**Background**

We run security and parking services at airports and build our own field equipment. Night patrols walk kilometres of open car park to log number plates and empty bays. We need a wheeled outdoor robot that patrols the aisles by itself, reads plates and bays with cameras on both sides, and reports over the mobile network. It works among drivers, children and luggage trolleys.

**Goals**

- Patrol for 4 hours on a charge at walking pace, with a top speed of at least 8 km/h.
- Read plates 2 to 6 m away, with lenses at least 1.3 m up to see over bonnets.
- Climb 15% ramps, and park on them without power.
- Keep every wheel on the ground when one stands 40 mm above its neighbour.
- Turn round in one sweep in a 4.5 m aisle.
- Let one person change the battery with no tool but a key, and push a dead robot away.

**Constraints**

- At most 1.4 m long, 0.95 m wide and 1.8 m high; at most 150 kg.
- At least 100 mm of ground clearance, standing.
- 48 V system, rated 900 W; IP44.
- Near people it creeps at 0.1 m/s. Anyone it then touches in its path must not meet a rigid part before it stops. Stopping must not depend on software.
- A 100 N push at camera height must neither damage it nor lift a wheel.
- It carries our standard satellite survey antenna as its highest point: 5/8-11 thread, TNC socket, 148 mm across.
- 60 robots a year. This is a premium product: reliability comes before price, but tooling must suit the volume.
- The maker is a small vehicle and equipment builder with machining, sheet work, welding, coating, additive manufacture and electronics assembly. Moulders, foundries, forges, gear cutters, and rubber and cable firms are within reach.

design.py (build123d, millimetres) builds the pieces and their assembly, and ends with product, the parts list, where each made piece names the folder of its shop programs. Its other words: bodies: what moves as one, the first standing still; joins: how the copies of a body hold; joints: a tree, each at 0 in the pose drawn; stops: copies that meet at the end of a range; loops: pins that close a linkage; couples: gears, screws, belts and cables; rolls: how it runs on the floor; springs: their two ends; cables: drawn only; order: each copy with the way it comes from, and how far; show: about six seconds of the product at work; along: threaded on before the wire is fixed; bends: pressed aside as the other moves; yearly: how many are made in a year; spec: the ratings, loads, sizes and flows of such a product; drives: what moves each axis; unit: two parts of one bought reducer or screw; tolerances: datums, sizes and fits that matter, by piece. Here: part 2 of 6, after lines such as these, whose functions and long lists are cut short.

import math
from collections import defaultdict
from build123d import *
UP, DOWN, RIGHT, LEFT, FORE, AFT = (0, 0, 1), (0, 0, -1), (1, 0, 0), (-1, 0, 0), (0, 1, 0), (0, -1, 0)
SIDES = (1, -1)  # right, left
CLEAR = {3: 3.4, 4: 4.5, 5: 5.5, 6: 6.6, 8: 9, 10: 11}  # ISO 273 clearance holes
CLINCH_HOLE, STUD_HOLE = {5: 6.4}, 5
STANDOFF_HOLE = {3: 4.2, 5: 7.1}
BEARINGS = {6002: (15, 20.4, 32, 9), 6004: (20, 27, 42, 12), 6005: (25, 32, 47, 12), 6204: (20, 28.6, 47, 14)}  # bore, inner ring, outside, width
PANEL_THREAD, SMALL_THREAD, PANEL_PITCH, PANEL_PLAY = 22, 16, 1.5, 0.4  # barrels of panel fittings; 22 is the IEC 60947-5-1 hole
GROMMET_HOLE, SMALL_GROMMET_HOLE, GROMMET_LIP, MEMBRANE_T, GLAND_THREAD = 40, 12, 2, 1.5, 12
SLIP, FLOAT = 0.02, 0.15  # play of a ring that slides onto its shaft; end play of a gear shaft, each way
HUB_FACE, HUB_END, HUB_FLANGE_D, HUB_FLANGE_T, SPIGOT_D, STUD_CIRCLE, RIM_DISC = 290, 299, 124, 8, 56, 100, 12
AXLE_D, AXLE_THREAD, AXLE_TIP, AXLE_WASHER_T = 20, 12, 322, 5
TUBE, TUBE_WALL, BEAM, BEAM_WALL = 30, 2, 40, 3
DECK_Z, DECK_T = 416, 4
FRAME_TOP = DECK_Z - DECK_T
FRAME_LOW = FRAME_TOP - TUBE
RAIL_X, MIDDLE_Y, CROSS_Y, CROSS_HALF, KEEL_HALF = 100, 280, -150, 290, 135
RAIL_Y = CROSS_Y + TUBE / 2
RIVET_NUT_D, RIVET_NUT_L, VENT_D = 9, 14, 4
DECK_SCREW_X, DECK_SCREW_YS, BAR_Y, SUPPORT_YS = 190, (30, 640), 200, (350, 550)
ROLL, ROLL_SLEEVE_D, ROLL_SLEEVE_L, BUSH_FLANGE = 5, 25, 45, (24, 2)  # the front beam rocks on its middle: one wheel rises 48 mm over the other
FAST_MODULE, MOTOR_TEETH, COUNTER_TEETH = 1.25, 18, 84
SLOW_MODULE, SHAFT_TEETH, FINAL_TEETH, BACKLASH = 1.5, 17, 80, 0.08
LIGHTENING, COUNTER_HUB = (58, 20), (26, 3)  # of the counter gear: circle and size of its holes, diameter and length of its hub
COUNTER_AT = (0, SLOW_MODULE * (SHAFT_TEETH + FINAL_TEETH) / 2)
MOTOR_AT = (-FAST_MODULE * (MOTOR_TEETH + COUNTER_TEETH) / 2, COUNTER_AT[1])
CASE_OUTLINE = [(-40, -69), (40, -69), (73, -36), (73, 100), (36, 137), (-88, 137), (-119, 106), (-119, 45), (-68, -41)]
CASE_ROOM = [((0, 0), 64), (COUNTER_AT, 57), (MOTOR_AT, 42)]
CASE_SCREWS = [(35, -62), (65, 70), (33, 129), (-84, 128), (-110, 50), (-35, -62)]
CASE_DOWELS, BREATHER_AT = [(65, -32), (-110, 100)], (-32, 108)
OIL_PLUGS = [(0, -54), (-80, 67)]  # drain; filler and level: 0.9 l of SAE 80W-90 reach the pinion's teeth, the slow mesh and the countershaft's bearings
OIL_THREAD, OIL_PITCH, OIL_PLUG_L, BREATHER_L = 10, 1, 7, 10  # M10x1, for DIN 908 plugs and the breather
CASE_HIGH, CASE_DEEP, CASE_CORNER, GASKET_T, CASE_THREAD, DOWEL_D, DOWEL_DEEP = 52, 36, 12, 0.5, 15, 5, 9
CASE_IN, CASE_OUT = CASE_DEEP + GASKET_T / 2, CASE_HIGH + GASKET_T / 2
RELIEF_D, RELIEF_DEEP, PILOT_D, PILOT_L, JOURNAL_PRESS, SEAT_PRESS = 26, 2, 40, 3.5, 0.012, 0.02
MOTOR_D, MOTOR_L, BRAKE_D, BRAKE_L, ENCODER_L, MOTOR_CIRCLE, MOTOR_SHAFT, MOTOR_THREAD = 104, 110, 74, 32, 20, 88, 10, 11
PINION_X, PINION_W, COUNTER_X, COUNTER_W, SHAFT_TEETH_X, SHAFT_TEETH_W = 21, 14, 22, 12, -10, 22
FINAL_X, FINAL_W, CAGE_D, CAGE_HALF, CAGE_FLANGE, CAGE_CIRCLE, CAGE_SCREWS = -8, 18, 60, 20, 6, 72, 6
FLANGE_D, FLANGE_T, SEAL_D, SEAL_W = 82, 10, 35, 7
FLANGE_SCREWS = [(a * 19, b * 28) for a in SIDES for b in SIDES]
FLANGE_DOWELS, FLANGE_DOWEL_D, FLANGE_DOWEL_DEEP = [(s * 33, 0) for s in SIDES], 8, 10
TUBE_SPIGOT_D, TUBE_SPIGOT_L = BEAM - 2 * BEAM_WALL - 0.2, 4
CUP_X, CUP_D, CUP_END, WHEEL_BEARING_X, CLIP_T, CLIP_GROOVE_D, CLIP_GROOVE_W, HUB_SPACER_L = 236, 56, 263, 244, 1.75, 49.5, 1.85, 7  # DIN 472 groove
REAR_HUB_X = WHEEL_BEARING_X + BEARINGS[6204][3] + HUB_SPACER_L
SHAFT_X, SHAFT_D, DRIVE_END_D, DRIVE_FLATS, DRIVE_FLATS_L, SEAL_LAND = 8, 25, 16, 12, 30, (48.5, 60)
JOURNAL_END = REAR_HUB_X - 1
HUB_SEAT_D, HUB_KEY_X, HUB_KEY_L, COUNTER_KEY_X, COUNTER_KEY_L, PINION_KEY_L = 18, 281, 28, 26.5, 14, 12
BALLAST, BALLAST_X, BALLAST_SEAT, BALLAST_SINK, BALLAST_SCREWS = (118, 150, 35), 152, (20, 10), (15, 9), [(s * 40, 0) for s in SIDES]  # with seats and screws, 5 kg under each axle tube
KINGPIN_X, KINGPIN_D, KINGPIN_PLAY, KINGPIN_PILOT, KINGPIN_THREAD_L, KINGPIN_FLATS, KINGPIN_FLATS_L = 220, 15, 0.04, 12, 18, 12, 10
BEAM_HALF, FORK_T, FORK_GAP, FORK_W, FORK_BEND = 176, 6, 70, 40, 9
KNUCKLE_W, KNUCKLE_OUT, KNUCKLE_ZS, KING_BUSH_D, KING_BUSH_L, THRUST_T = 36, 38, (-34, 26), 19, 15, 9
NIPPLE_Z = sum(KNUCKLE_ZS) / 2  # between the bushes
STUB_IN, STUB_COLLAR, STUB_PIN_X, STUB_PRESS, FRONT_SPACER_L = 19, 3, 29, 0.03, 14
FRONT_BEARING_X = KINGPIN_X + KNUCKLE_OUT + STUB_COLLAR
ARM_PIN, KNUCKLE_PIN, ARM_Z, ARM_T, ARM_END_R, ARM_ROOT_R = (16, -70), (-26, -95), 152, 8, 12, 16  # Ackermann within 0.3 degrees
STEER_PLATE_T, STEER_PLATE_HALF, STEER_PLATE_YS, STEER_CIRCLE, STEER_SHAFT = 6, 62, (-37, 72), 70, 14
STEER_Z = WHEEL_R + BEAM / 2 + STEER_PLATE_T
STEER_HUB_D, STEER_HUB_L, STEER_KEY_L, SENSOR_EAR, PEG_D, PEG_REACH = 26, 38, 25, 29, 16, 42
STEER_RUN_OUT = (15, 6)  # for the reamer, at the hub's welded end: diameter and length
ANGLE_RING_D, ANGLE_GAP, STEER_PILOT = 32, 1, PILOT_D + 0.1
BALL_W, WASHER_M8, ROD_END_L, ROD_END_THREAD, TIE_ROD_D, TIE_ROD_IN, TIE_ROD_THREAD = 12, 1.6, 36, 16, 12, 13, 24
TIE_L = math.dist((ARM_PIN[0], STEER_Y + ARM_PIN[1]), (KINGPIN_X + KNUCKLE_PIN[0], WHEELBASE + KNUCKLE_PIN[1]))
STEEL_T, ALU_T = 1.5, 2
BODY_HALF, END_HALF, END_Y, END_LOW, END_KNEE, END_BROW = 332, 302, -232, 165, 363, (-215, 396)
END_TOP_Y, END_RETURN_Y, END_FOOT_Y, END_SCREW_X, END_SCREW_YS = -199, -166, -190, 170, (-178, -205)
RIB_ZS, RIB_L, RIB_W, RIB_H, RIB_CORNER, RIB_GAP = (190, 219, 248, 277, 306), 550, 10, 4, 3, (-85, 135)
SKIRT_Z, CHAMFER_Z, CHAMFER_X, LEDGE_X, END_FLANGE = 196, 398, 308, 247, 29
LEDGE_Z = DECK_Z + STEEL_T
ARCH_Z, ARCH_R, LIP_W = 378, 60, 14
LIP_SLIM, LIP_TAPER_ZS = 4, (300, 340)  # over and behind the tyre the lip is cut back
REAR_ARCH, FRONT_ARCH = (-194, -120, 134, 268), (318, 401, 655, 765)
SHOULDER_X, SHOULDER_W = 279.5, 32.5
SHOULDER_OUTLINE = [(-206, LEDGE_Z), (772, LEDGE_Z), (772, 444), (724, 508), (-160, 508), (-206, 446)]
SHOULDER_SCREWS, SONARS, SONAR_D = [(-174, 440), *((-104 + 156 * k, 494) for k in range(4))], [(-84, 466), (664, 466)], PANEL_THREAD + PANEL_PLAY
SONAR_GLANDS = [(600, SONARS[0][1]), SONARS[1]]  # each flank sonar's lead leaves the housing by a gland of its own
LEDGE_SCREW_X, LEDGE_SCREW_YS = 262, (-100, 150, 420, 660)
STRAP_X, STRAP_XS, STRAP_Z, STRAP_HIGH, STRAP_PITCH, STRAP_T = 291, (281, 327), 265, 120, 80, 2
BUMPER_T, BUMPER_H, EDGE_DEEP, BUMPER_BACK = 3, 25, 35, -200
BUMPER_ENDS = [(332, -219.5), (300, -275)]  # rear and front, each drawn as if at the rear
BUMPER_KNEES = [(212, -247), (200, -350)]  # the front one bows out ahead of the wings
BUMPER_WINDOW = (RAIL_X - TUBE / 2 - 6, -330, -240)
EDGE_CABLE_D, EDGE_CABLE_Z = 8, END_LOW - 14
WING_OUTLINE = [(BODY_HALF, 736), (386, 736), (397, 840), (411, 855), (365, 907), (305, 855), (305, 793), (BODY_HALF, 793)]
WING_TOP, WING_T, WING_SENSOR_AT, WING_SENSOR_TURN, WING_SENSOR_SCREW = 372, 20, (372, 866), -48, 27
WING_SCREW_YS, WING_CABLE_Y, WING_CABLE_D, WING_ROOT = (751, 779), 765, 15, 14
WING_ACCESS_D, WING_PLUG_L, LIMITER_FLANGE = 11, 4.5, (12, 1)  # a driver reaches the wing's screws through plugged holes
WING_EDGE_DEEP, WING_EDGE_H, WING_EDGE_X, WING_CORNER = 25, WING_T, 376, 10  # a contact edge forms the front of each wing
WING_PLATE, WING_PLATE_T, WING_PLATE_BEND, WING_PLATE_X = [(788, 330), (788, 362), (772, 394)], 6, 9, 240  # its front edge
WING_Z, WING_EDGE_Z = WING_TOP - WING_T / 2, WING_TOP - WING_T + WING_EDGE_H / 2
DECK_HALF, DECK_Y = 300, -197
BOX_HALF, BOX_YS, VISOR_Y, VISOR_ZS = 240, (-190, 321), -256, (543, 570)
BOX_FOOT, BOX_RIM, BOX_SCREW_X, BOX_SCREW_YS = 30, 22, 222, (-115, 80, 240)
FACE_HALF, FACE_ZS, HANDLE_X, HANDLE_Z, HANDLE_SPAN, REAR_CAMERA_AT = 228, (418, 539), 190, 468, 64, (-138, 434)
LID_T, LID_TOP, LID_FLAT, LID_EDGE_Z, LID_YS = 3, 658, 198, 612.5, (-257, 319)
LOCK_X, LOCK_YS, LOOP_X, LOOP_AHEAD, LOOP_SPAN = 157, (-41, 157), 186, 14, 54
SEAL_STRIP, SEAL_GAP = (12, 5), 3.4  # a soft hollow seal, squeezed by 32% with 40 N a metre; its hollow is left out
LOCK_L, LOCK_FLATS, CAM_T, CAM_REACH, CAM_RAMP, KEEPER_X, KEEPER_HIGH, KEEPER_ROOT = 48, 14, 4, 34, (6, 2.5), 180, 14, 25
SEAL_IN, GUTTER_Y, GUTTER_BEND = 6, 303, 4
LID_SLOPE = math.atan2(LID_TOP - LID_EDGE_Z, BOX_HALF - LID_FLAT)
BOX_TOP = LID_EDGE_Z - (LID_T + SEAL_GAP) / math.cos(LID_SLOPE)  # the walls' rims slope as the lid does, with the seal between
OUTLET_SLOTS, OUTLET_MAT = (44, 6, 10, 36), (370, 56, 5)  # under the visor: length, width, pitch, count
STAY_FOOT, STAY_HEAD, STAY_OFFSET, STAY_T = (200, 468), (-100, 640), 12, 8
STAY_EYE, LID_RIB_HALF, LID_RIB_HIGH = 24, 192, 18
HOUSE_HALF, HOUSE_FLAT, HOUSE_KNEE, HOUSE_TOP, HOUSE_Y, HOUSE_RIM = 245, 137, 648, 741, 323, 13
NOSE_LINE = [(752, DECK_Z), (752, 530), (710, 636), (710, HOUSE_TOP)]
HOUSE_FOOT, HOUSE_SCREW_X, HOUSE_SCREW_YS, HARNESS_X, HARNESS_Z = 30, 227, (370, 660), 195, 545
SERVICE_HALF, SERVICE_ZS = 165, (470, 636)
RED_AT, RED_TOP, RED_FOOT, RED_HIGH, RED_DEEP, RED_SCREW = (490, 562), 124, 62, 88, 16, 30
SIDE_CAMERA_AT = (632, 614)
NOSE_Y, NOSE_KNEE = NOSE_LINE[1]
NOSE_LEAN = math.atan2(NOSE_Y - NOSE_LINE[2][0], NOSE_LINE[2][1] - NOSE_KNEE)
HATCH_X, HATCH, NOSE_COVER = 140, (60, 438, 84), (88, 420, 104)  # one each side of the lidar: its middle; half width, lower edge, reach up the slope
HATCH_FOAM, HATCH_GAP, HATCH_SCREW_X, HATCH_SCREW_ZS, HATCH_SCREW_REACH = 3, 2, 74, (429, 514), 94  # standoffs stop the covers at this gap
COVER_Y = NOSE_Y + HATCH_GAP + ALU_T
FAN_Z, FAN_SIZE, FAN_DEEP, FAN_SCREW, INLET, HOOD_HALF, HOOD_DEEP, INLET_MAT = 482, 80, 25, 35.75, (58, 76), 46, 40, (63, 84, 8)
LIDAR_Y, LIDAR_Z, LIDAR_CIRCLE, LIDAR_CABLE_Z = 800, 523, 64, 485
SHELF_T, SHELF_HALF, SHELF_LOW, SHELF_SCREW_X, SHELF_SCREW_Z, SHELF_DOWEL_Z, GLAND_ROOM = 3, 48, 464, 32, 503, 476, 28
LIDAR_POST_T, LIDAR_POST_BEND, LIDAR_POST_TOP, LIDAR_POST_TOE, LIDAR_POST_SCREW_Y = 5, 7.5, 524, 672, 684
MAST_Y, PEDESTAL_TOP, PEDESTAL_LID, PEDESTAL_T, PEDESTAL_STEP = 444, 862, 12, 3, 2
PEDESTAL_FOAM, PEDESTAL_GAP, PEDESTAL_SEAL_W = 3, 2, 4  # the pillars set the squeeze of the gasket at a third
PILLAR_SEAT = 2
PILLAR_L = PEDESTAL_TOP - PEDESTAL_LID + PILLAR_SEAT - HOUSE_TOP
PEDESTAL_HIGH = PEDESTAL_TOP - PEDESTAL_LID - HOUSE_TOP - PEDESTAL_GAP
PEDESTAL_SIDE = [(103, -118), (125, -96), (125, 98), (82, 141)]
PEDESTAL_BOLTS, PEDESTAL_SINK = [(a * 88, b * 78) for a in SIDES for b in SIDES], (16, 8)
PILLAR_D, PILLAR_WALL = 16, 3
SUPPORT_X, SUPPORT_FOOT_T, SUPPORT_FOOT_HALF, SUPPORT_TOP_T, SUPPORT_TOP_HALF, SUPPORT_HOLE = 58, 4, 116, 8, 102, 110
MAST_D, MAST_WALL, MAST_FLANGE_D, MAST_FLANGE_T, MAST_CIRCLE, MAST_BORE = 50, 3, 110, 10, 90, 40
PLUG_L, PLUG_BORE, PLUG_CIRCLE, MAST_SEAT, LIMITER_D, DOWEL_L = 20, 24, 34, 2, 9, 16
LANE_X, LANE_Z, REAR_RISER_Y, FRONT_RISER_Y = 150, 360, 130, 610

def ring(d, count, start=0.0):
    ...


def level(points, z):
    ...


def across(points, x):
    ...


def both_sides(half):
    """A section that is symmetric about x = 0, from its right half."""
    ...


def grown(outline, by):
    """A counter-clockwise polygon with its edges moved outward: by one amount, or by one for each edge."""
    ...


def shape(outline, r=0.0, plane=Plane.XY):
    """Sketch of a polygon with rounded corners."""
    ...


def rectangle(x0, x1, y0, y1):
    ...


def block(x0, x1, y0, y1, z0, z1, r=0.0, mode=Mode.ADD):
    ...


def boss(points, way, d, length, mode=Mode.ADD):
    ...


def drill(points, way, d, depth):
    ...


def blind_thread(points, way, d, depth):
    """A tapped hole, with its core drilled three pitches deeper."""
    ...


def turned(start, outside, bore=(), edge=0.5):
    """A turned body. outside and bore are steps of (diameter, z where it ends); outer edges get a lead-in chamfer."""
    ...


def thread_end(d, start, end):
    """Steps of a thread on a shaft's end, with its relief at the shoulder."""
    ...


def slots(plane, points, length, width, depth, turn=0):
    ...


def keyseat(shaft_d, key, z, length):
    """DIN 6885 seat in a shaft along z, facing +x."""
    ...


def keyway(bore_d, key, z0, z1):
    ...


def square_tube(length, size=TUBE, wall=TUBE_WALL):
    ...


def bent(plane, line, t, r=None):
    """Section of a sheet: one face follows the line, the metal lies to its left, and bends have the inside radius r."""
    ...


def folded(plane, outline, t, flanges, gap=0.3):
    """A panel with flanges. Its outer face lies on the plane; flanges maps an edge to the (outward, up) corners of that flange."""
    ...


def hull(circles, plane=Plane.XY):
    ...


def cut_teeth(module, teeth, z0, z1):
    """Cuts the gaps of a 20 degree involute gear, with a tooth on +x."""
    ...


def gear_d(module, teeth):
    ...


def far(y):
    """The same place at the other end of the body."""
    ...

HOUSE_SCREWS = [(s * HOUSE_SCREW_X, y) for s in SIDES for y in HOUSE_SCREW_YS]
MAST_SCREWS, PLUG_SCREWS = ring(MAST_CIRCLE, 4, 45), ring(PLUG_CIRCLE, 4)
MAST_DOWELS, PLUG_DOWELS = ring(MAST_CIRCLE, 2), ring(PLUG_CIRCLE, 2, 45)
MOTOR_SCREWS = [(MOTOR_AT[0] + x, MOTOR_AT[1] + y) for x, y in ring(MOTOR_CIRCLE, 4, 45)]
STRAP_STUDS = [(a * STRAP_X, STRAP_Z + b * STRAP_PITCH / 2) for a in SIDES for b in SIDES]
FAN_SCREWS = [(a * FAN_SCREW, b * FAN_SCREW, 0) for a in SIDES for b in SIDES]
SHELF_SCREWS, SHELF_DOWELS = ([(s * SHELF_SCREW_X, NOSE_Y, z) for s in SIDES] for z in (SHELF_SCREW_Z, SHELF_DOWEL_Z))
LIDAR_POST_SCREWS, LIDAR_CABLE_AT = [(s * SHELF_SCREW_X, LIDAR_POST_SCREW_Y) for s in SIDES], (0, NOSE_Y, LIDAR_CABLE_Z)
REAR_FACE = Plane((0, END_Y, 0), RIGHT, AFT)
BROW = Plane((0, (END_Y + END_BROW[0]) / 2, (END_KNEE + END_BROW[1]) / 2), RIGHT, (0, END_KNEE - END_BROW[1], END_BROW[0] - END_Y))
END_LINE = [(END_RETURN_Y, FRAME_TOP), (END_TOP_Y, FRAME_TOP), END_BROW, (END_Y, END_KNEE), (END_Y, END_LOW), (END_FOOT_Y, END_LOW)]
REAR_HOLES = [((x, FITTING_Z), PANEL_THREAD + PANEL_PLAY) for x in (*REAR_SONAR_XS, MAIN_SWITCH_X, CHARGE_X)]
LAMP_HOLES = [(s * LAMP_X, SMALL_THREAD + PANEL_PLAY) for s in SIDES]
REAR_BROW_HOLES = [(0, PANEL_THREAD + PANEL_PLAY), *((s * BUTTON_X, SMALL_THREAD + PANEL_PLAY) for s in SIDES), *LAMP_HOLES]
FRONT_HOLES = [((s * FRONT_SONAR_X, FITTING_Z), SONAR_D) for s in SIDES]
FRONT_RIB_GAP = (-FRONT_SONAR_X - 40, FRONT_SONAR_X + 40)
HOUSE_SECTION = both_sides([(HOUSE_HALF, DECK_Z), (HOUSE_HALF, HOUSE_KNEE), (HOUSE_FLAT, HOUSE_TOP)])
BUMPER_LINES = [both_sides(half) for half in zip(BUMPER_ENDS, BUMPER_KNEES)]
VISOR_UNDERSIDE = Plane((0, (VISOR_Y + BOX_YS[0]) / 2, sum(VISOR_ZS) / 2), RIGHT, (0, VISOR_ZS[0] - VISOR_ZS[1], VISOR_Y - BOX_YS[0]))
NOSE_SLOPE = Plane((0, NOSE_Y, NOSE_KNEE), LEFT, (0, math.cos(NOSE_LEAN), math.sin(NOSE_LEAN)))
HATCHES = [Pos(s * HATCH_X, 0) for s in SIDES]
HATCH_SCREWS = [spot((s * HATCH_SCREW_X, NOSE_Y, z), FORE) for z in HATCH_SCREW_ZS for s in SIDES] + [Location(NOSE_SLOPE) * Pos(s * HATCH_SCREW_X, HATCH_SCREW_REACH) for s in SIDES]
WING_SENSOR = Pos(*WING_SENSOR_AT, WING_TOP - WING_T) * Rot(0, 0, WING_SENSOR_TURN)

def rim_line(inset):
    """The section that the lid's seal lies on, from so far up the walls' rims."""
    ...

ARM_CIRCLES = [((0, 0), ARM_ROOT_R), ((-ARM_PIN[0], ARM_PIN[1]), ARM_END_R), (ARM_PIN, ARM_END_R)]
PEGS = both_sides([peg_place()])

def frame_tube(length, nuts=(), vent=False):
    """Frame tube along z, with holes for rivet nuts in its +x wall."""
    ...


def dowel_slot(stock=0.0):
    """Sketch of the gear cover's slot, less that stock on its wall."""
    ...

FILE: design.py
def gear_case(side):
    """One half of the gear case: its joint face lies on z = 0 and its floor toward that side."""
    into, back = (0, 0, side), (0, 0, -side)
    with BuildPart() as case:
        extrude(shape(CASE_OUTLINE, CASE_CORNER), side * CASE_HIGH)
        extrude(hull(CASE_ROOM), side * CASE_DEEP, mode=Mode.SUBTRACT)
        for centre, (_, _, d, wide) in (((0, 0), BEARINGS[6005]), (COUNTER_AT, BEARINGS[6002])):
            drill([(*centre, 0)], into, d, CASE_DEEP + wide + FLOAT)
        drill([(*COUNTER_AT, 0)], into, RELIEF_D, CASE_DEEP + BEARINGS[6002][3] + RELIEF_DEEP)
        drill([(0, 0, 0)], into, PILOT_D, CASE_HIGH)
        drill(level(FLANGE_SCREWS, side * CASE_HIGH), back, 6, CASE_HIGH - CASE_DEEP)
        drill(level(CASE_DOWELS if side > 0 else CASE_DOWELS[:1], 0), into, DOWEL_D, DOWEL_DEEP)
        drill(level(FLANGE_DOWELS, side * CASE_HIGH), back, FLANGE_DOWEL_D, FLANGE_DOWEL_DEEP + 1)
        if side > 0:
            drill([(*MOTOR_AT, 0)], into, PILOT_D, CASE_HIGH)
            blind_thread(level(MOTOR_SCREWS, CASE_HIGH), back, 5, MOTOR_THREAD)
            blind_thread(level(CASE_SCREWS, 0), into, 5, CASE_THREAD)
        else:
            extrude(dowel_slot(), DOWEL_DEEP, into, mode=Mode.SUBTRACT)
            drill(level(CASE_SCREWS, 0), into, CLEAR[5], CASE_HIGH)
            drill(level([BREATHER_AT, *OIL_PLUGS], 0), into, OIL_THREAD, CASE_HIGH)
    return case.part


def make_gear_case():
    return gear_case(1)


def make_gear_cover():
    return gear_case(-1)


def make_case_gasket():
    with BuildPart() as gasket:
        extrude(shape(CASE_OUTLINE, CASE_CORNER), GASKET_T)
        extrude(hull(CASE_ROOM), GASKET_T, mode=Mode.SUBTRACT)
        drill(level(CASE_SCREWS + CASE_DOWELS, 0), UP, CLEAR[5], GASKET_T)
    return gasket.part


def make_motor_pinion():
    with BuildPart() as pinion:
        turned(0, [(gear_d(FAST_MODULE, MOTOR_TEETH), PINION_W)], [(MOTOR_SHAFT, PINION_W)])
        cut_teeth(FAST_MODULE, MOTOR_TEETH, 0, PINION_W)
        keyway(MOTOR_SHAFT, 3, 0, PINION_W)
    return pinion.part


def make_counter_gear():
    with BuildPart() as gear:
        turned(-COUNTER_HUB[1], [(COUNTER_HUB[0], 0), (gear_d(FAST_MODULE, COUNTER_TEETH), COUNTER_W)], [(BEARINGS[6002][0], COUNTER_W)])
        cut_teeth(FAST_MODULE, COUNTER_TEETH, 0, COUNTER_W)
        keyway(BEARINGS[6002][0], 5, -COUNTER_HUB[1], COUNTER_W)
        drill(level(ring(LIGHTENING[0], 6, 30), 0), UP, LIGHTENING[1], COUNTER_W)
    return gear.part


def make_countershaft():
    journal, wide = BEARINGS[6002][0] + JOURNAL_PRESS, BEARINGS[6002][3]
    teeth_end = SHAFT_TEETH_X + SHAFT_TEETH_W
    with BuildPart() as shaft:
        turned(-CASE_IN - wide, [(journal, -CASE_IN), (19, SHAFT_TEETH_X), (gear_d(SLOW_MODULE, SHAFT_TEETH), teeth_end), (20, COUNTER_X - COUNTER_HUB[1]), (journal, CASE_IN + wide)])
        cut_teeth(SLOW_MODULE, SHAFT_TEETH, SHAFT_TEETH_X, teeth_end)
        keyseat(BEARINGS[6002][0], 5, COUNTER_KEY_X, COUNTER_KEY_L)
    return shaft.part


def spacer(bore, outside, length):
    with BuildPart() as sleeve:
        turned(0, [(outside, length)], [(bore + 0.2, length)], 0.3)
    return sleeve.part


def make_gear_spacer():
    return spacer(BEARINGS[6002][0], 20, CASE_IN - COUNTER_X - COUNTER_W)


def make_final_gear():
    with BuildPart() as gear:
        turned(0, [(gear_d(SLOW_MODULE, FINAL_TEETH), FINAL_W)], [(CAGE_D, FINAL_W)])
        cut_teeth(SLOW_MODULE, FINAL_TEETH, 0, FINAL_W)
        drill(level(ring(CAGE_CIRCLE, CAGE_SCREWS, 30), 0), UP, 6, FINAL_W)
    return gear.part


def make_axle_flange():
    with BuildPart() as flange:
        turned(-PILOT_L, [(PILOT_D - 0.05, 0), (FLANGE_D, FLANGE_T), (TUBE_SPIGOT_D, FLANGE_T + TUBE_SPIGOT_L)], [(SEAL_D, SEAL_W - PILOT_L), (SHAFT_D + 2, FLANGE_T + TUBE_SPIGOT_L)])
        drill(level(FLANGE_DOWELS, 0), UP, FLANGE_DOWEL_D, FLANGE_T)
        drill(level(FLANGE_SCREWS, 0), UP, CLEAR[6], FLANGE_T)
    return flange.part


def make_axle_tube():
    with BuildPart() as tube:
        square_tube(CUP_X - CASE_OUT - FLANGE_T, BEAM, BEAM_WALL)
    return tube.part


def make_ballast_seat():
    """Lies flat under an axle tube, with z upward; the flange's screws pass on both sides of it."""
    long, (wide, thick) = BALLAST[0], BALLAST_SEAT
    with BuildPart() as seat:
        block(-long / 2, long / 2, -wide / 2, wide / 2, 0, thick)
        drill(level(BALLAST_SCREWS, 0), UP, 8, thick)
    return seat.part


def make_ballast():
    """Lies flat under its seat, with z upward."""
    long, wide, thick = BALLAST
    with BuildPart() as slab:
        block(-long / 2, long / 2, -wide / 2, wide / 2, 0, thick)
        drill(level(BALLAST_SCREWS, 0), UP, CLEAR[8], thick)
        drill(level(BALLAST_SCREWS, 0), UP, *BALLAST_SINK)
    return slab.part


def make_bearing_cup():
    """Its spigot centres it in the axle tube; the seat is bored from the flange's pilot once the housing is welded."""
    _, _, seat, wide = BEARINGS[6204]
    groove, length = WHEEL_BEARING_X + wide - CUP_X, CUP_END - CUP_X
    with BuildPart() as cup:
        turned(-TUBE_SPIGOT_L, [(TUBE_SPIGOT_D, 0), (CUP_D, length)], [(SHAFT_D + 2, 5), (seat - 6, WHEEL_BEARING_X - CUP_X), (seat, length)])
        drill([(0, 0, groove)], UP, CLIP_GROOVE_D, CLIP_GROOVE_W)
    return cup.part


def make_half_shaft():
    journal = (AXLE_D + JOURNAL_PRESS, JOURNAL_END)  # k6
    with BuildPart() as shaft:
        turned(SHAFT_X, [(DRIVE_END_D, SEAL_LAND[0]), (AXLE_D, SEAL_LAND[1]), (SHAFT_D, WHEEL_BEARING_X), journal, (HUB_SEAT_D - SLIP, HUB_END - 1), *thread_end(AXLE_THREAD, HUB_END - 1, AXLE_TIP)])
        for s in SIDES:  # two flats drive it from the differential
            block(*sorted((s * DRIVE_FLATS / 2, s * DRIVE_END_D)), -DRIVE_END_D, DRIVE_END_D, SHAFT_X, SHAFT_X + DRIVE_FLATS_L, mode=Mode.SUBTRACT)
        keyseat(HUB_SEAT_D, 6, HUB_KEY_X, HUB_KEY_L)
    return shaft.part


def make_hub_spacer():
    return spacer(AXLE_D, 26, HUB_SPACER_L)


def make_axle_washer():
    return spacer(AXLE_THREAD + 0.4, 26, AXLE_WASHER_T)


def hub(start, barrel_d, bore):
    """The wheel's face lies on z = 0: four M10 studs on a 100 mm circle."""
    turned(start, [(barrel_d, -HUB_FLANGE_T), (HUB_FLANGE_D, 0), (SPIGOT_D - 0.1, HUB_END - HUB_FACE)], bore)
    drill(level(ring(STUD_CIRCLE, 4, 45), 0), DOWN, 10, HUB_FLANGE_T)


def make_rear_hub():
    start, end = REAR_HUB_X - HUB_FACE, HUB_END - HUB_FACE
    with BuildPart() as wheel_hub:
        hub(start, 42, [(HUB_SEAT_D, end)])
        keyway(HUB_SEAT_D, 6, start, end)
    return wheel_hub.part


# ---------------------------------------------------------------- front axle and steering


def make_front_hub():
    _, _, seat, wide = BEARINGS[6004]
    inner = FRONT_BEARING_X + wide - HUB_FACE
    with BuildPart() as wheel_hub:
        hub(inner - wide - 1, 54, [(seat - SEAT_PRESS, inner), (seat - 6, inner + FRONT_SPACER_L), (seat - SEAT_PRESS, HUB_END - HUB_FACE)])
    return wheel_hub.part


def make_bearing_spacer():
    return spacer(AXLE_D, 26, FRONT_SPACER_L)


def make_front_beam():
    with BuildPart() as tube:
        square_tube(2 * BEAM_HALF, BEAM, BEAM_WALL)
        drill([(-BEAM / 2, 0, BEAM_HALF)], RIGHT, VENT_D, BEAM_WALL)
        drill([(0, -BEAM / 2, BEAM_HALF)], FORE, ROLL_SLEEVE_D, BEAM)
    return tube.part


def make_kingpin_fork():
    """The kingpin's axis is z; the web lies toward -x."""
    web, high = BEAM_HALF - KINGPIN_X, FORK_GAP / 2 + FORK_T
    with BuildPart() as fork:
        extrude(bent(Plane.XZ, [(0, high), (web, high), (web, -high), (0, -high)], FORK_T, FORK_BEND), FORK_W / 2, both=True)
        boss([(0, 0, FORK_GAP / 2), (0, 0, -high)], UP, FORK_W, FORK_T)
        drill([(0, 0, high)], DOWN, KINGPIN_D, FORK_T)
        drill([(0, 0, -high)], UP, KINGPIN_PILOT, FORK_T)
    return fork.part


def make_kingpin():
    """Its shoulder, z = 0, is clamped to the fork's lower eye; it slides in the upper one, so the nut doesn't bend the fork."""
    top, pilot = -FORK_GAP - FORK_T - 2 - KINGPIN_FLATS_L, FORK_T - 0.5
    with BuildPart() as pin:
        turned(top, [(KINGPIN_D - KINGPIN_PLAY, 0), (KINGPIN_PILOT - KINGPIN_PLAY, pilot), *thread_end(10, pilot, pilot + KINGPIN_THREAD_L)], edge=0.3)
        for s in SIDES:  # a spanner holds it here
            block(*sorted((s * KINGPIN_FLATS / 2, s * KINGPIN_D)), -KINGPIN_D, KINGPIN_D, top, top + KINGPIN_FLATS_L, mode=Mode.SUBTRACT)
    return pin.part


def make_knuckle():
    half = KNUCKLE_W / 2
    with BuildPart() as knuckle:
        block(-half, KNUCKLE_OUT, -half, half, *KNUCKLE_ZS)
        drill([(0, 0, KNUCKLE_ZS[0])], UP, KING_BUSH_D, KNUCKLE_ZS[1] - KNUCKLE_ZS[0])
        drill([(KNUCKLE_OUT, 0, 0)], LEFT, AXLE_D, STUB_IN + 1.5)
        drill([(STUB_PIN_X, -half, 0)], FORE, DOWEL_D, KNUCKLE_W)
        drill([(0, half, NIPPLE_Z)], AFT, 6, half)
    return knuckle.part


def make_stub_axle():
    """Its collar bears on z = 0."""
    face = KINGPIN_X + KNUCKLE_OUT
    shoulder = HUB_END - 1 - face
    with BuildPart() as stub:
        turned(-STUB_IN, [(AXLE_D + STUB_PRESS, 0), (26, STUB_COLLAR), (AXLE_D - SLIP, shoulder), *thread_end(AXLE_THREAD, shoulder, AXLE_TIP - face)])
        drill([(-AXLE_D, 0, STUB_PIN_X - KNUCKLE_OUT)], RIGHT, DOWEL_D, 2 * AXLE_D)
    return stub.part


def make_knuckle_arm():
    root = -KNUCKLE_W / 2
    with BuildPart() as arm:
        extrude(hull([((4, root + 4), ARM_END_R), (KNUCKLE_PIN, ARM_END_R)]), ARM_T)
        block(-KNUCKLE_W, KNUCKLE_W, root, KNUCKLE_W, 0, ARM_T, mode=Mode.SUBTRACT)
        drill([(*KNUCKLE_PIN, 0)], UP, 8.3, ARM_T)
    return arm.part


def make_steering_plate():
    with BuildPart() as plate:
        block(-STEER_PLATE_HALF, STEER_PLATE_HALF, *STEER_PLATE_YS, 0, STEER_PLATE_T, 8)
        drill([(0, 0, 0)], UP, STEER_PILOT, STEER_PLATE_T)
        drill(level(ring(STEER_CIRCLE, 4, 45), 0), UP, 5, STEER_PLATE_T)
        drill([(s * SENSOR_EAR, 0, 0) for s in SIDES], UP, 3, STEER_PLATE_T)
        drill(level(PEGS, 0), UP, PEG_D + 0.4, STEER_PLATE_T)
    return plate.part


def make_stop_peg():
    with BuildPart() as peg:
        boss([(0, 0, 0)], UP, PEG_D, STEER_Z - ARM_Z)
    return peg.part


def make_steering_arm():
    with BuildPart() as arm:
        extrude(hull(ARM_CIRCLES), ARM_T)
        drill([(0, 0, 0)], UP, CLEAR[6], ARM_T)
        drill(level(both_sides([ARM_PIN]), 0), UP, 8.3, ARM_T)
    return arm.part


def make_steering_hub():
    with BuildPart() as arm_hub:
        turned(0, [(STEER_HUB_D, STEER_HUB_L)], [STEER_RUN_OUT, (STEER_SHAFT, STEER_HUB_L)])
        keyway(STEER_SHAFT, 5, 0, STEER_HUB_L)
    return arm_hub.part


def make_tie_rod():
    half = TIE_L / 2 - ROD_END_L + TIE_ROD_IN
    shoulder = half - TIE_ROD_THREAD
    relief, thread = thread_end(8, shoulder, half)
    with BuildPart() as rod:
        turned(-half, [(8, -relief[1]), (relief[0], -shoulder), (TIE_ROD_D, shoulder), relief, thread])
    return rod.part

# ---------------------------------------------------------------- lower body


def rib_runs(gap):
    """Each rib's ends and height; the top one leaves a gap for the fittings."""
    end = RIB_L / 2
    return [(-end, end, z) for z in RIB_ZS[:-1]] + [(-end, gap[0], RIB_ZS[-1]), (gap[1], end, RIB_ZS[-1])]


def end_panel(face_holes, brow_holes, gap=None):
    with BuildPart() as panel:
        extrude(bent(Plane.YZ, END_LINE, STEEL_T), END_HALF, both=True)
        for (x, z), d in face_holes:
            drill([(x, END_Y, z)], FORE, d, STEEL_T)
        drill([(x, END_Y, z) for x, z in STRAP_STUDS], FORE, STUD_HOLE, STEEL_T)
        for x, d in brow_holes:
            drill([BROW.from_local_coords((x, 0))], tuple(-BROW.z_dir), d, STEEL_T)
        for y, z in zip(END_SCREW_YS, (FRAME_TOP - STEEL_T, END_LOW)):
            drill([(s * END_SCREW_X, y, z) for s in SIDES], UP, CLINCH_HOLE[5], STEEL_T)
        for x0, x1, z in rib_runs(gap) if gap else ():
            foot = rectangle(x0 - RIB_H, x1 + RIB_H, z - RIB_W / 2 - RIB_H, z + RIB_W / 2 + RIB_H)
            extrude(shape(foot, RIB_H + RIB_CORNER, REAR_FACE), RIB_H, taper=45)
            extrude(shape(foot, RIB_H + RIB_CORNER, REAR_FACE.offset(-STEEL_T)), RIB_H, taper=45, mode=Mode.SUBTRACT)
    return panel.part


def make_rear_panel():
    return end_panel(REAR_HOLES, REAR_BROW_HOLES, RIB_GAP)


def make_front_panel():
    return end_panel(FRONT_HOLES, LAMP_HOLES, FRONT_RIB_GAP)


def bumper_bracket(end):
    """Backs the rail out to its tips. end: 0 at the rear, 1 at the front."""
    waist, low, tip = RAIL_X + TUBE / 2 + 10, END_LOW - BUMPER_T, BUMPER_ENDS[end]
    half = [BUMPER_KNEES[end], tip, (tip[0], BUMPER_BACK), (waist, END_FOOT_Y + 8), (waist, RAIL_Y + 6)]
    with BuildPart() as bracket:
        extrude(shape(grown(both_sides(half), [-BUMPER_T, -2, 0, 0, 0, 0, 0, -2, -BUMPER_T, -BUMPER_T]), BUMPER_T, Plane.XY.offset(low)), BUMPER_T)
        drill([(s * END_SCREW_X, END_SCREW_YS[1], low) for s in SIDES], UP, CLEAR[5], BUMPER_T)
        if end:
            block(-BUMPER_WINDOW[0], *BUMPER_WINDOW, low, END_LOW, 10, Mode.SUBTRACT)
    return bracket.part


def make_rear_bumper_bracket():
    return bumper_bracket(0)


def make_front_bumper_bracket():
    return bumper_bracket(1)


def bumper_rail(end):
    with BuildPart() as rail:
        extrude(bent(Plane.XY, BUMPER_LINES[end][::-1], BUMPER_T), BUMPER_H, dir=UP)
        drill([(s * LANE_X, BUMPER_KNEES[end][1], EDGE_CABLE_Z - END_LOW + BUMPER_H) for s in SIDES], FORE, EDGE_CABLE_D, BUMPER_T)
    return rail.part


def make_bumper_rail():
    return bumper_rail(0)


def make_front_bumper_rail():
    return bumper_rail(1)


def arch_line(ys):
    return list(zip(ys, (SKIRT_Z, ARCH_Z, ARCH_Z, SKIRT_Z)))


def inward(x):
    """The plane of a right-hand panel's outer face, seen from inside: its own x runs aft."""
    return Plane((x, 0, 0), AFT, LEFT)


def seen_inside(outline):
    return [(-y, z) for y, z in outline]


def side_panel(side):
    brow = (END_BROW[0] + 1, CHAMFER_Z)
    rear = [brow, (END_Y, END_KNEE), (END_Y, SKIRT_Z)]
    outline = [(far(y), z) for y, z in rear[::-1]][::-1] + rear[::-1]  # front, then rear
    ledge = [(LEDGE_Z - CHAMFER_Z, BODY_HALF - x) for x in (CHAMFER_X, LEDGE_X)]
    with BuildPart() as panel:
        folded(inward(BODY_HALF), seen_inside(outline), STEEL_T, {5: ledge, **{k: [(0, END_FLANGE)] for k in (0, 1, 3, 4)}})
        for ys in (REAR_ARCH, FRONT_ARCH):
            with BuildSketch(Plane.YZ.offset(BODY_HALF)) as arch:
                Polygon(*arch_line(ys)[::-1], align=None)
                fillet(arch.vertices().group_by(Axis.Y)[-1], ARCH_R)
            extrude(amount=-STEEL_T, mode=Mode.SUBTRACT)
        drill([(LEDGE_SCREW_X, y, DECK_Z) for y in LEDGE_SCREW_YS], UP, CLEAR[5], STEEL_T)
        drill([(BODY_HALF, y, WING_Z) for y in WING_SCREW_YS], LEFT, CLEAR[6], STEEL_T)
        drill([(BODY_HALF, WING_CABLE_Y, WING_Z)], LEFT, WING_CABLE_D, STEEL_T)
        if side < 0:
            mirror(about=Plane.YZ, mode=Mode.REPLACE)
    return panel.part


def make_right_side_panel():
    return side_panel(1)


def make_left_side_panel():
    return side_panel(-1)


def arch_lip(ys, side):
    """The return round a wheel arch, welded behind the side panel. It has its full width only ahead of the tyre."""
    a, b, c, d = (Vector(p) for p in arch_line(ys))
    skin, down = BODY_HALF - STEEL_T, (d - c).normalized()
    wide, slim = ((ARCH_Z - z) / -down.Y for z in LIP_TAPER_ZS)
    slope = Plane((0, c.X, c.Y), RIGHT, Vector(RIGHT).cross(Vector(0, down.X, down.Y)))  # its y runs down the arch's front slope
    with BuildPart() as lip:
        line = [a + (b - a).normalized() * 2, b, c, d - down * 2]
        extrude(bent(Plane.YZ.offset(skin), line, STEEL_T, ARCH_R), LIP_SLIM, dir=LEFT)
        foot = (d - c).length - 2
        extrude(shape([(skin - LIP_SLIM, slim), (skin - LIP_SLIM, foot), (skin - LIP_W, foot), (skin - LIP_W, wide)], plane=slope), STEEL_T)
        if side < 0:
            mirror(about=Plane.YZ, mode=Mode.REPLACE)
    return lip.part


def make_rear_arch_lip():
    return arch_lip(REAR_ARCH, 1)


def make_left_rear_arch_lip():
    return arch_lip(REAR_ARCH, -1)


def make_front_arch_lip():
    return arch_lip(FRONT_ARCH, 1)


def make_left_front_arch_lip():
    return arch_lip(FRONT_ARCH, -1)


def make_corner_strap():
    """Spot welded behind a side panel's end; its slots slide onto two studs of the end panel."""
    inner, outer = (x - STRAP_X for x in STRAP_XS)
    with BuildPart() as strap:
        block(inner, outer, -STRAP_HIGH / 2, STRAP_HIGH / 2, 0, STRAP_T, 3)
        slots(Plane.XY, [(inner, s * STRAP_PITCH / 2) for s in SIDES], CLEAR[5] + 2 - 2 * inner, CLEAR[5] + 0.5, STRAP_T)
    return strap.part


def shoulder(side):
    with BuildPart() as strip:
        folded(inward(SHOULDER_X), seen_inside(SHOULDER_OUTLINE[::-1]), STEEL_T, {k: [(0, SHOULDER_W)] for k in range(6)})
        drill(across(SHOULDER_SCREWS, SHOULDER_X), LEFT, CLEAR[5], STEEL_T)
        drill(across(SONARS, SHOULDER_X), LEFT, SONAR_D, STEEL_T)
        drill([(LEDGE_SCREW_X, y, LEDGE_Z) for y in LEDGE_SCREW_YS], UP, CLINCH_HOLE[5], STEEL_T)
        if side < 0:
            mirror(about=Plane.YZ, mode=Mode.REPLACE)
    return strip.part


def make_right_shoulder():
    return shoulder(1)


def make_left_shoulder():
    return shoulder(-1)


def wing_flank(y):
    """How far out the wing's outer wall stands at that y."""
    (x0, y0), (x1, y1) = WING_OUTLINE[1:3]
    return x0 + (x1 - x0) * (y - y0) / (y1 - y0)


def wing(side):
    low = WING_TOP - WING_T
    with BuildPart() as corner:
        extrude(shape(WING_OUTLINE, plane=Plane.XY.offset(low)), WING_T)
        fillet([e for e in corner.edges().filter_by(Axis.Z) if e.center().X > BODY_HALF + 1], WING_CORNER)
        block(BODY_HALF + WING_ROOT, 382, 739, 838, low, WING_TOP - 3, 1.5, Mode.SUBTRACT)  # hollow underneath
        drill([(BODY_HALF, y, WING_Z) for y in WING_SCREW_YS], RIGHT, LIMITER_D + 0.1, WING_ROOT)
        drill([(WING_EDGE_X, y, WING_Z) for y in WING_SCREW_YS], RIGHT, WING_ACCESS_D, wing_flank(WING_OUTLINE[2][1]) - WING_EDGE_X)
        drill([(WING_EDGE_X, WING_CABLE_Y, WING_EDGE_Z)], FORE, 6, WING_OUTLINE[4][1] - WING_CABLE_Y)  # the contact edge's lead
        drill([(BODY_HALF, WING_CABLE_Y, WING_Z)], RIGHT, WING_CABLE_D - 2, WING_ROOT)
        drill([(WING_SENSOR * Pos(s * WING_SENSOR_SCREW, 0)).position for s in SIDES], UP, 2.8, 14)
        if side < 0:
            mirror(about=Plane.YZ, mode=Mode.REPLACE)
    return corner.part


def make_right_wing():
    return wing(1)


def make_left_wing():
    return wing(-1)


def wing_plate(side):
    """Welded to the front cross tube; the wing is bolted to it, with the side panel between them."""
    skin, back = BODY_HALF - STEEL_T, far(CROSS_Y) + TUBE / 2
    (front, low), knee, (brow, top) = WING_PLATE
    high = FRAME_TOP - 4
    with BuildPart() as plate:
        extrude(bent(Plane.XY.offset(low), [(WING_PLATE_X, back), (skin, back), (skin, front)], WING_PLATE_T, WING_PLATE_BEND), high - low, dir=UP)
        block(DECK_HALF, skin, back, front, top, high, mode=Mode.SUBTRACT)
        extrude(shape([knee, (front, top), (brow, top)], plane=Plane.YZ.offset(skin)), -WING_PLATE_T, mode=Mode.SUBTRACT)
        extrude(shape([(WING_PLATE_X, low), (DECK_HALF, low), (WING_PLATE_X, FRAME_LOW - 10)], plane=Plane.XZ.offset(-back)), -WING_PLATE_T, mode=Mode.SUBTRACT)
        drill([(skin, y, WING_Z) for y in WING_SCREW_YS], LEFT, 6, WING_PLATE_T)
        drill([(skin, WING_CABLE_Y, WING_Z)], LEFT, SMALL_GROMMET_HOLE, WING_PLATE_T)
        if side < 0:
            mirror(about=Plane.YZ, mode=Mode.REPLACE)
    return plate.part


def make_wing_plate():
    return wing_plate(1)


def make_left_wing_plate():
    return wing_plate(-1)


# ---------------------------------------------------------------- compartment and lid


def compartment_side(side):
    rear, front = BOX_YS
    outline = [(front, DECK_Z), (rear, DECK_Z), (rear, VISOR_ZS[0]), (VISOR_Y, VISOR_ZS[1]), (VISOR_Y, BOX_TOP), (front, BOX_TOP)]
    with BuildPart() as wall:
        folded(inward(BOX_HALF), seen_inside(outline), ALU_T, {0: [(0, BOX_FOOT)], 4: [(BOX_RIM * math.sin(LID_SLOPE), BOX_RIM * math.cos(LID_SLOPE))]})
        drill([(BOX_SCREW_X, y, DECK_Z) for y in BOX_SCREW_YS], UP, CLINCH_HOLE[5], ALU_T)
        drill(across(SHOULDER_SCREWS[:-1], BOX_HALF), LEFT, STANDOFF_HOLE[5], ALU_T)
        if side < 0:
            mirror(about=Plane.YZ, mode=Mode.REPLACE)
    return wall.part


def make_right_compartment_side():
    return compartment_side(1)


def make_left_compartment_side():
    return compartment_side(-1)


def face_holes(y):
    drill([(s * HANDLE_X, y, HANDLE_Z + k * HANDLE_SPAN / 2) for s in SIDES for k in SIDES], FORE, CLEAR[5], ALU_T)
    drill([(REAR_CAMERA_AT[0], y, REAR_CAMERA_AT[1])], FORE, SMALL_THREAD + PANEL_PLAY, ALU_T)


def make_compartment_back():
    rear, half = BOX_YS[0], BOX_HALF - ALU_T
    length, width, pitch, count = OUTLET_SLOTS
    with BuildPart() as wall:
        extrude(bent(Plane.YZ, [(VISOR_Y, BOX_TOP - 6), (VISOR_Y, VISOR_ZS[1]), (rear, VISOR_ZS[0]), (rear, DECK_Z)], ALU_T), half, both=True)
        for s in SIDES:  # room for the side walls' feet
            block(*sorted((s * half, s * (BOX_HALF - BOX_FOOT - 1))), rear, rear + ALU_T, DECK_Z, DECK_Z + 2 * ALU_T, mode=Mode.SUBTRACT)
        face_holes(rear)
        slots(VISOR_UNDERSIDE, [((k - (count - 1) / 2) * pitch, 0) for k in range(count)], length, width, ALU_T, 90)  # the cooling air leaves here
    return wall.part


def make_rear_face():
    y = BOX_YS[0] - ALU_T
    with BuildPart() as face:
        extrude(shape(rectangle(-FACE_HALF, FACE_HALF, *FACE_ZS), 8, Plane.XZ.offset(-y)), -ALU_T)
        face_holes(y)
    return face.part


def make_lid():
    with BuildPart() as lid:
        extrude(bent(Plane.XZ.offset(-LID_YS[0]), both_sides([(BOX_HALF, LID_EDGE_Z), (LID_FLAT, LID_TOP)]), LID_T), LID_YS[1] - LID_YS[0], dir=FORE)
        with BuildSketch(Plane.XY.offset(LID_TOP)):
            with Locations(*((LOCK_X, y) for y in LOCK_YS)):
                Circle((SMALL_THREAD + PANEL_PLAY) / 2)
            with Locations((LOCK_X, 0)):  # two flats keep each lock from turning
                Rectangle(LOCK_FLATS + PANEL_PLAY, 2 * LID_YS[1], mode=Mode.INTERSECT)
        extrude(amount=-LID_T, mode=Mode.SUBTRACT)
        drill([(LOOP_X, y + LOOP_AHEAD + s * LOOP_SPAN / 2, LID_TOP) for y in LOCK_YS for s in SIDES], DOWN, CLEAR[5], LID_T)
    return lid.part


def make_lid_visor():
    outline = both_sides([(BOX_HALF, VISOR_ZS[1] - 1), (BOX_HALF, LID_EDGE_Z), (LID_FLAT, LID_TOP)])
    with BuildPart() as visor:
        extrude(shape(outline, 2 * LID_T, Plane.XZ.offset(-LID_YS[0])), LID_T)
    return visor.part


def make_lid_gasket():
    with BuildPart() as strip:
        block(-SEAL_STRIP[0] / 2, SEAL_STRIP[0] / 2, LID_YS[0] + 2, LID_YS[1], 0, SEAL_STRIP[1])
    return strip.part


def make_gutter():
    """Carries the lid's front edge, and leads the rain that runs down the bulkhead off to the sides."""
    with BuildPart() as gutter:
        extrude(bent(Plane.XZ.offset(-GUTTER_Y), rim_line(BOX_RIM + 0.5), ALU_T, GUTTER_BEND), HOUSE_Y + ALU_T - GUTTER_Y, dir=FORE)
    return gutter.part


def make_gutter_gasket():
    wide, thick = SEAL_STRIP
    start, line = GUTTER_Y + 2, rim_line(SEAL_IN + wide)[::-1]
    with BuildPart() as strip:
        extrude(bent(Plane.XZ.offset(-start), line, thick, GUTTER_BEND + ALU_T), wide, dir=FORE)
    return strip.part


def make_keeper():
    """Welded into the corner of wall and rim; a lock's cam turns under its nose."""
    wall, nose = BOX_HALF - ALU_T, LID_TOP - LOCK_L + 0.1
    corner = Vector(wall, BOX_TOP - ALU_T * math.tan(math.pi / 4 - LID_SLOPE / 2))
    rim = corner + Vector(-math.cos(LID_SLOPE), math.sin(LID_SLOPE)) * (BOX_RIM - 4)
    heel = LOCK_X + CAM_REACH + 9
    outline = [(wall, corner.Y - KEEPER_ROOT), (wall, corner.Y), (rim.X, rim.Y), (heel, nose + KEEPER_HIGH), (KEEPER_X, nose + KEEPER_HIGH), (KEEPER_X, nose), (heel, nose)]
    with BuildPart() as keeper:
        extrude(shape(outline, ALU_T, Plane.XZ), STAY_T / 2, both=True)
    return keeper.part


def make_stay_lug():
    """Reaches into the corner of back and side wall."""
    with BuildPart() as lug:
        block(STAY_FOOT[0] - BOX_HALF + ALU_T, 0, -STAY_EYE / 2, STAY_EYE / 2, 0, STAY_T)
        boss([(0, 0, 0)], UP, STAY_EYE, STAY_T)
        drill([(0, 0, 0)], UP, 6, STAY_T)
    return lug.part


def make_lid_rib():
    """Runs across the lid, and takes the stay's pull."""
    top = LID_TOP - LID_T - STAY_HEAD[1]
    with BuildPart() as rib:
        block(STAY_HEAD[0] - LID_RIB_HALF, STAY_HEAD[0] + LID_RIB_HALF, top - LID_RIB_HIGH, top, 0, STAY_T, 2)
        boss([(0, 0, 0)], UP, STAY_EYE, STAY_T)
        drill([(0, 0, 0)], UP, 6, STAY_T)
    return rib.part


# ---------------------------------------------------------------- front housing


def make_housing():
    start, front = HOUSE_Y + ALU_T, NOSE_LINE[0][0]
    line = [(HOUSE_HALF - HOUSE_FOOT, DECK_Z), *HOUSE_SECTION, (HOUSE_FOOT - HOUSE_HALF, DECK_Z)]
    with BuildPart() as housing:
        extrude(bent(Plane.XZ.offset(-start), line, ALU_T), front - start, dir=FORE)
        extrude(shape([*NOSE_LINE[1:], (front, HOUSE_TOP)], plane=Plane.YZ), HOUSE_HALF, both=True, mode=Mode.SUBTRACT)
        drill([(x, MAST_Y + y, HOUSE_TOP) for x, y in PEDESTAL_BOLTS], DOWN, CLEAR[8] + 1, ALU_T)
        drill([(0, MAST_Y, HOUSE_TOP)], DOWN, SUPPORT_HOLE, ALU_T)
        drill(level(HOUSE_SCREWS, DECK_Z), UP, CLINCH_HOLE[5], ALU_T)
        for d, points in ((SMALL_THREAD + PANEL_PLAY, [RED_AT, SIDE_CAMERA_AT]), (GLAND_THREAD + PANEL_PLAY, SONAR_GLANDS), (STANDOFF_HOLE[5], SHOULDER_SCREWS[-1:]), (CLEAR[3], [(RED_AT[0] + s * RED_SCREW, RED_AT[1] + RED_SCREW) for s in SIDES])):
            drill(across(points, HOUSE_HALF), LEFT, d, 2 * HOUSE_HALF)
    return housing.part


def make_housing_rim():
    with BuildPart() as rim:
        extrude(shape(HOUSE_SECTION, 2 * ALU_T, Plane.XZ.offset(-HOUSE_Y)), -ALU_T)
        extrude(shape(grown(HOUSE_SECTION, [-HOUSE_RIM, -HOUSE_RIM, -9, -HOUSE_RIM, -HOUSE_RIM, 10]), 4, Plane.XZ.offset(-HOUSE_Y)), -ALU_T, mode=Mode.SUBTRACT)
    return rim.part


def housing_room():
    """The inside of the housing's section, notched for its feet."""
    (_, low), knee, top = grown(HOUSE_SECTION, [-ALU_T - 0.2] * 5 + [0])[:3]
    notch = HOUSE_HALF - HOUSE_FOOT - 1
    return both_sides([(notch, low), (notch, low + 2 * ALU_T), (knee[0], low + 2 * ALU_T), knee, top])


def make_bulkhead():
    y = HOUSE_Y + ALU_T
    with BuildPart() as wall:
        extrude(shape(housing_room(), 1.8, Plane.XZ.offset(-y)), -ALU_T)
        drill([(s * HARNESS_X, y, HARNESS_Z) for s in SIDES], FORE, GROMMET_HOLE, ALU_T)
        extrude(shape(rectangle(-SERVICE_HALF, SERVICE_HALF, *SERVICE_ZS), 15, Plane.XZ.offset(-y)), -ALU_T, mode=Mode.SUBTRACT)  # under the lid: cooling air and hands pass through it
    return wall.part


def nose_band(size, out, t, r, mode=Mode.ADD, x=0):
    """A sheet over the nose's two lower faces, with its outer face so far out from them."""
    half, low, reach = size
    end = NOSE_SLOPE.from_local_coords((0, reach, out))
    line = [(NOSE_Y + out, low), (NOSE_Y + out, NOSE_KNEE + out * math.tan(NOSE_LEAN / 2)), (end.Y, end.Z)]
    extrude(bent(Plane.YZ.offset(x), line, t, r), half, both=True, mode=mode)


def hatch_holes(d):
    with Locations(*HATCH_SCREWS):
        Cylinder(d / 2, 2 * (HATCH_GAP + ALU_T), mode=Mode.SUBTRACT)


def make_nose():
    """Its two hatches open on converter and control box; the lidar stays on the strip between them."""
    with BuildPart() as nose:
        extrude(bent(Plane.YZ, NOSE_LINE, ALU_T), HOUSE_HALF, both=True)
        extrude(shape(housing_room(), 1.8, Plane.XZ), -2 * NOSE_Y, mode=Mode.INTERSECT)
        for s in SIDES:
            nose_band(HATCH, 1, ALU_T + 2, ALU_T - 1, Mode.SUBTRACT, s * HATCH_X)
        with Locations(*HATCHES):
            hatch_holes(STANDOFF_HOLE[5])
        drill(SHELF_SCREWS + SHELF_DOWELS, AFT, CLEAR[5], ALU_T)
        drill([LIDAR_CABLE_AT], AFT, GLAND_THREAD + PANEL_PLAY, ALU_T)
    return nose.part


def make_hatch_gasket():
    with BuildPart() as gasket:
        nose_band(NOSE_COVER, HATCH_FOAM, HATCH_FOAM, 2 * ALU_T)
        nose_band(HATCH, HATCH_FOAM + 1, HATCH_FOAM + 2, 2 * ALU_T - 1, Mode.SUBTRACT)
        hatch_holes(STANDOFF_HOLE[5] + PANEL_PLAY)
    return gasket.part


def make_nose_cover():
    wide, high = INLET
    with BuildPart() as cover:
        nose_band(NOSE_COVER, HATCH_GAP + ALU_T, ALU_T, 2 * ALU_T + HATCH_GAP)
        hatch_holes(CLEAR[5])
        extrude(shape(rectangle(-wide / 2, wide / 2, FAN_Z - high / 2, FAN_Z + high / 2), 12, Plane.XZ.offset(-COVER_Y)), ALU_T, mode=Mode.SUBTRACT)
        drill([(x, COVER_Y, FAN_Z + z) for x, z, _ in FAN_SCREWS], AFT, CLEAR[4], ALU_T)
    return cover.part


def make_lidar_post():
    """Welded behind the nose and screwed to the deck: it carries the lidar's shelf and the dowels that aim it."""
    wall, through = NOSE_Y - ALU_T, ALU_T + LIDAR_POST_T
    with BuildPart() as post:
        extrude(bent(Plane.YZ, [(LIDAR_POST_TOE, DECK_Z), (wall, DECK_Z), (wall, LIDAR_POST_TOP)], LIDAR_POST_T, LIDAR_POST_BEND), SHELF_HALF, both=True)
        drill(level(LIDAR_POST_SCREWS, DECK_Z), UP, CLINCH_HOLE[5], LIDAR_POST_T)
        drill(SHELF_SCREWS, AFT, CLINCH_HOLE[5], through)
        drill(SHELF_DOWELS, AFT, DOWEL_D, through)
        drill([LIDAR_CABLE_AT], AFT, GLAND_ROOM, through)
    return post.part


def make_lidar_shelf():
    with BuildPart() as shelf:
        extrude(bent(Plane.YZ, [(LIDAR_Y + 44, LIDAR_Z), (NOSE_Y, LIDAR_Z), (NOSE_Y, SHELF_LOW)], SHELF_T), SHELF_HALF, both=True)
        drill(SHELF_SCREWS, FORE, CLEAR[5], SHELF_T)
        drill(SHELF_DOWELS, FORE, DOWEL_D, SHELF_T)
        drill([LIDAR_CABLE_AT], FORE, GLAND_ROOM, SHELF_T)
        drill([(x, LIDAR_Y + y, LIDAR_Z) for x, y in ring(LIDAR_CIRCLE, 3, 90)], DOWN, CLEAR[4], SHELF_T)
        drill([(0, LIDAR_Y, LIDAR_Z)], DOWN, 36, SHELF_T)
    return shelf.part


def make_red_lens():
    """Shield-shaped lens of the warning lamp, with its rim on z = 0."""
    outline = both_sides([(RED_FOOT / 2, -RED_HIGH / 2), (RED_TOP / 2, RED_HIGH / 2)])
    screws = [(s * RED_SCREW, RED_SCREW, 0) for s in SIDES]
    with BuildPart() as lens:
        extrude(shape(outline, 12), RED_DEEP, taper=20)
        extrude(shape(grown(outline, -2.5), 9.5), RED_DEEP - 2.5, taper=20, mode=Mode.SUBTRACT)
        boss(screws, UP, 8, RED_DEEP - 1)
        drill(screws, UP, 2.3, 10)
    return lens.part


# ---------------------------------------------------------------- pedestal, mast and head


def make_support_leg():
    return frame_tube(HOUSE_TOP - ALU_T - SUPPORT_TOP_T - DECK_Z - SUPPORT_FOOT_T, vent=True)


def make_support_foot():
    with BuildPart() as foot:
        block(-SUPPORT_FOOT_HALF, SUPPORT_FOOT_HALF, -19, 19, 0, SUPPORT_FOOT_T, 5)
        drill([(s * RAIL_X, 0, 0) for s in SIDES], UP, CLEAR[6], SUPPORT_FOOT_T)
    return foot.part


def make_support_top():
    rear, front = SUPPORT_YS[0] - 19 - MAST_Y, SUPPORT_YS[1] + 19 - MAST_Y
    waist = SUPPORT_X + TUBE / 2 + 6
    with BuildPart() as top:
        extrude(shape(both_sides([(waist, rear), (SUPPORT_TOP_HALF, -PEDESTAL_BOLTS[0][1]), (SUPPORT_TOP_HALF, PEDESTAL_BOLTS[0][1] + 6), (waist, front)]), 8), SUPPORT_TOP_T)
        drill([(0, 0, 0)], UP, SUPPORT_HOLE, SUPPORT_TOP_T)
        drill(level(PEDESTAL_BOLTS, 0), UP, 8, SUPPORT_TOP_T)
    return top.part


def make_pedestal_wall():
    with BuildPart() as wall:
        extrude(bent(Plane.XY, both_sides(PEDESTAL_SIDE[::-1])[::-1], PEDESTAL_T), PEDESTAL_HIGH, dir=UP)
    return wall.part


def make_pedestal_front():
    half, front = PEDESTAL_SIDE[-1][0] - PEDESTAL_T / math.sqrt(2), PEDESTAL_SIDE[-1][1]
    with BuildPart() as wall:
        block(-half, half, front - PEDESTAL_T, front, 0, PEDESTAL_HIGH)
    return wall.part


def make_pedestal_gasket():
    outline = both_sides(PEDESTAL_SIDE)
    with BuildPart() as gasket:
        extrude(shape(outline, 2 * PEDESTAL_T), PEDESTAL_FOAM)
        extrude(shape(grown(outline, -PEDESTAL_SEAL_W), 2 * PEDESTAL_T - PEDESTAL_SEAL_W), PEDESTAL_FOAM, mode=Mode.SUBTRACT)
    return gasket.part


def make_pillar():
    """Is bonded into its seat under the pedestal's top, and takes a bolt's preload straight down to the mast support."""
    with BuildPart() as tube:
        turned(0, [(PILLAR_D, PILLAR_L)], [(PILLAR_D - 2 * PILLAR_WALL, PILLAR_L)], 0)
    return tube.part


PEDESTAL_OUTLINE, PEDESTAL_CORNER, PEDESTAL_BEVEL = grown(both_sides(PEDESTAL_SIDE), -PEDESTAL_STEP / 2), 6, 2

def make_pedestal_top():
    """Its top face is z = 0."""
    with BuildPart() as top:
        extrude(shape(PEDESTAL_OUTLINE, PEDESTAL_CORNER), -PEDESTAL_LID)
        chamfer(top.edges().group_by(Axis.Z)[-1], PEDESTAL_BEVEL)
        drill([(0, 0, 0)], DOWN, MAST_BORE, PEDESTAL_LID)
        drill(level(MAST_SCREWS, 0), DOWN, CLEAR[6], PEDESTAL_LID)
        drill(level(MAST_DOWELS, 0), DOWN, DOWEL_D, PEDESTAL_LID)
        drill(level(PEDESTAL_BOLTS, -PEDESTAL_LID), UP, PILLAR_D + 0.2, PILLAR_SEAT)
        drill(level(PEDESTAL_BOLTS, 0), DOWN, CLEAR[8], PEDESTAL_LID)
        drill(level(PEDESTAL_BOLTS, 0), DOWN, *PEDESTAL_SINK)
    return top.part
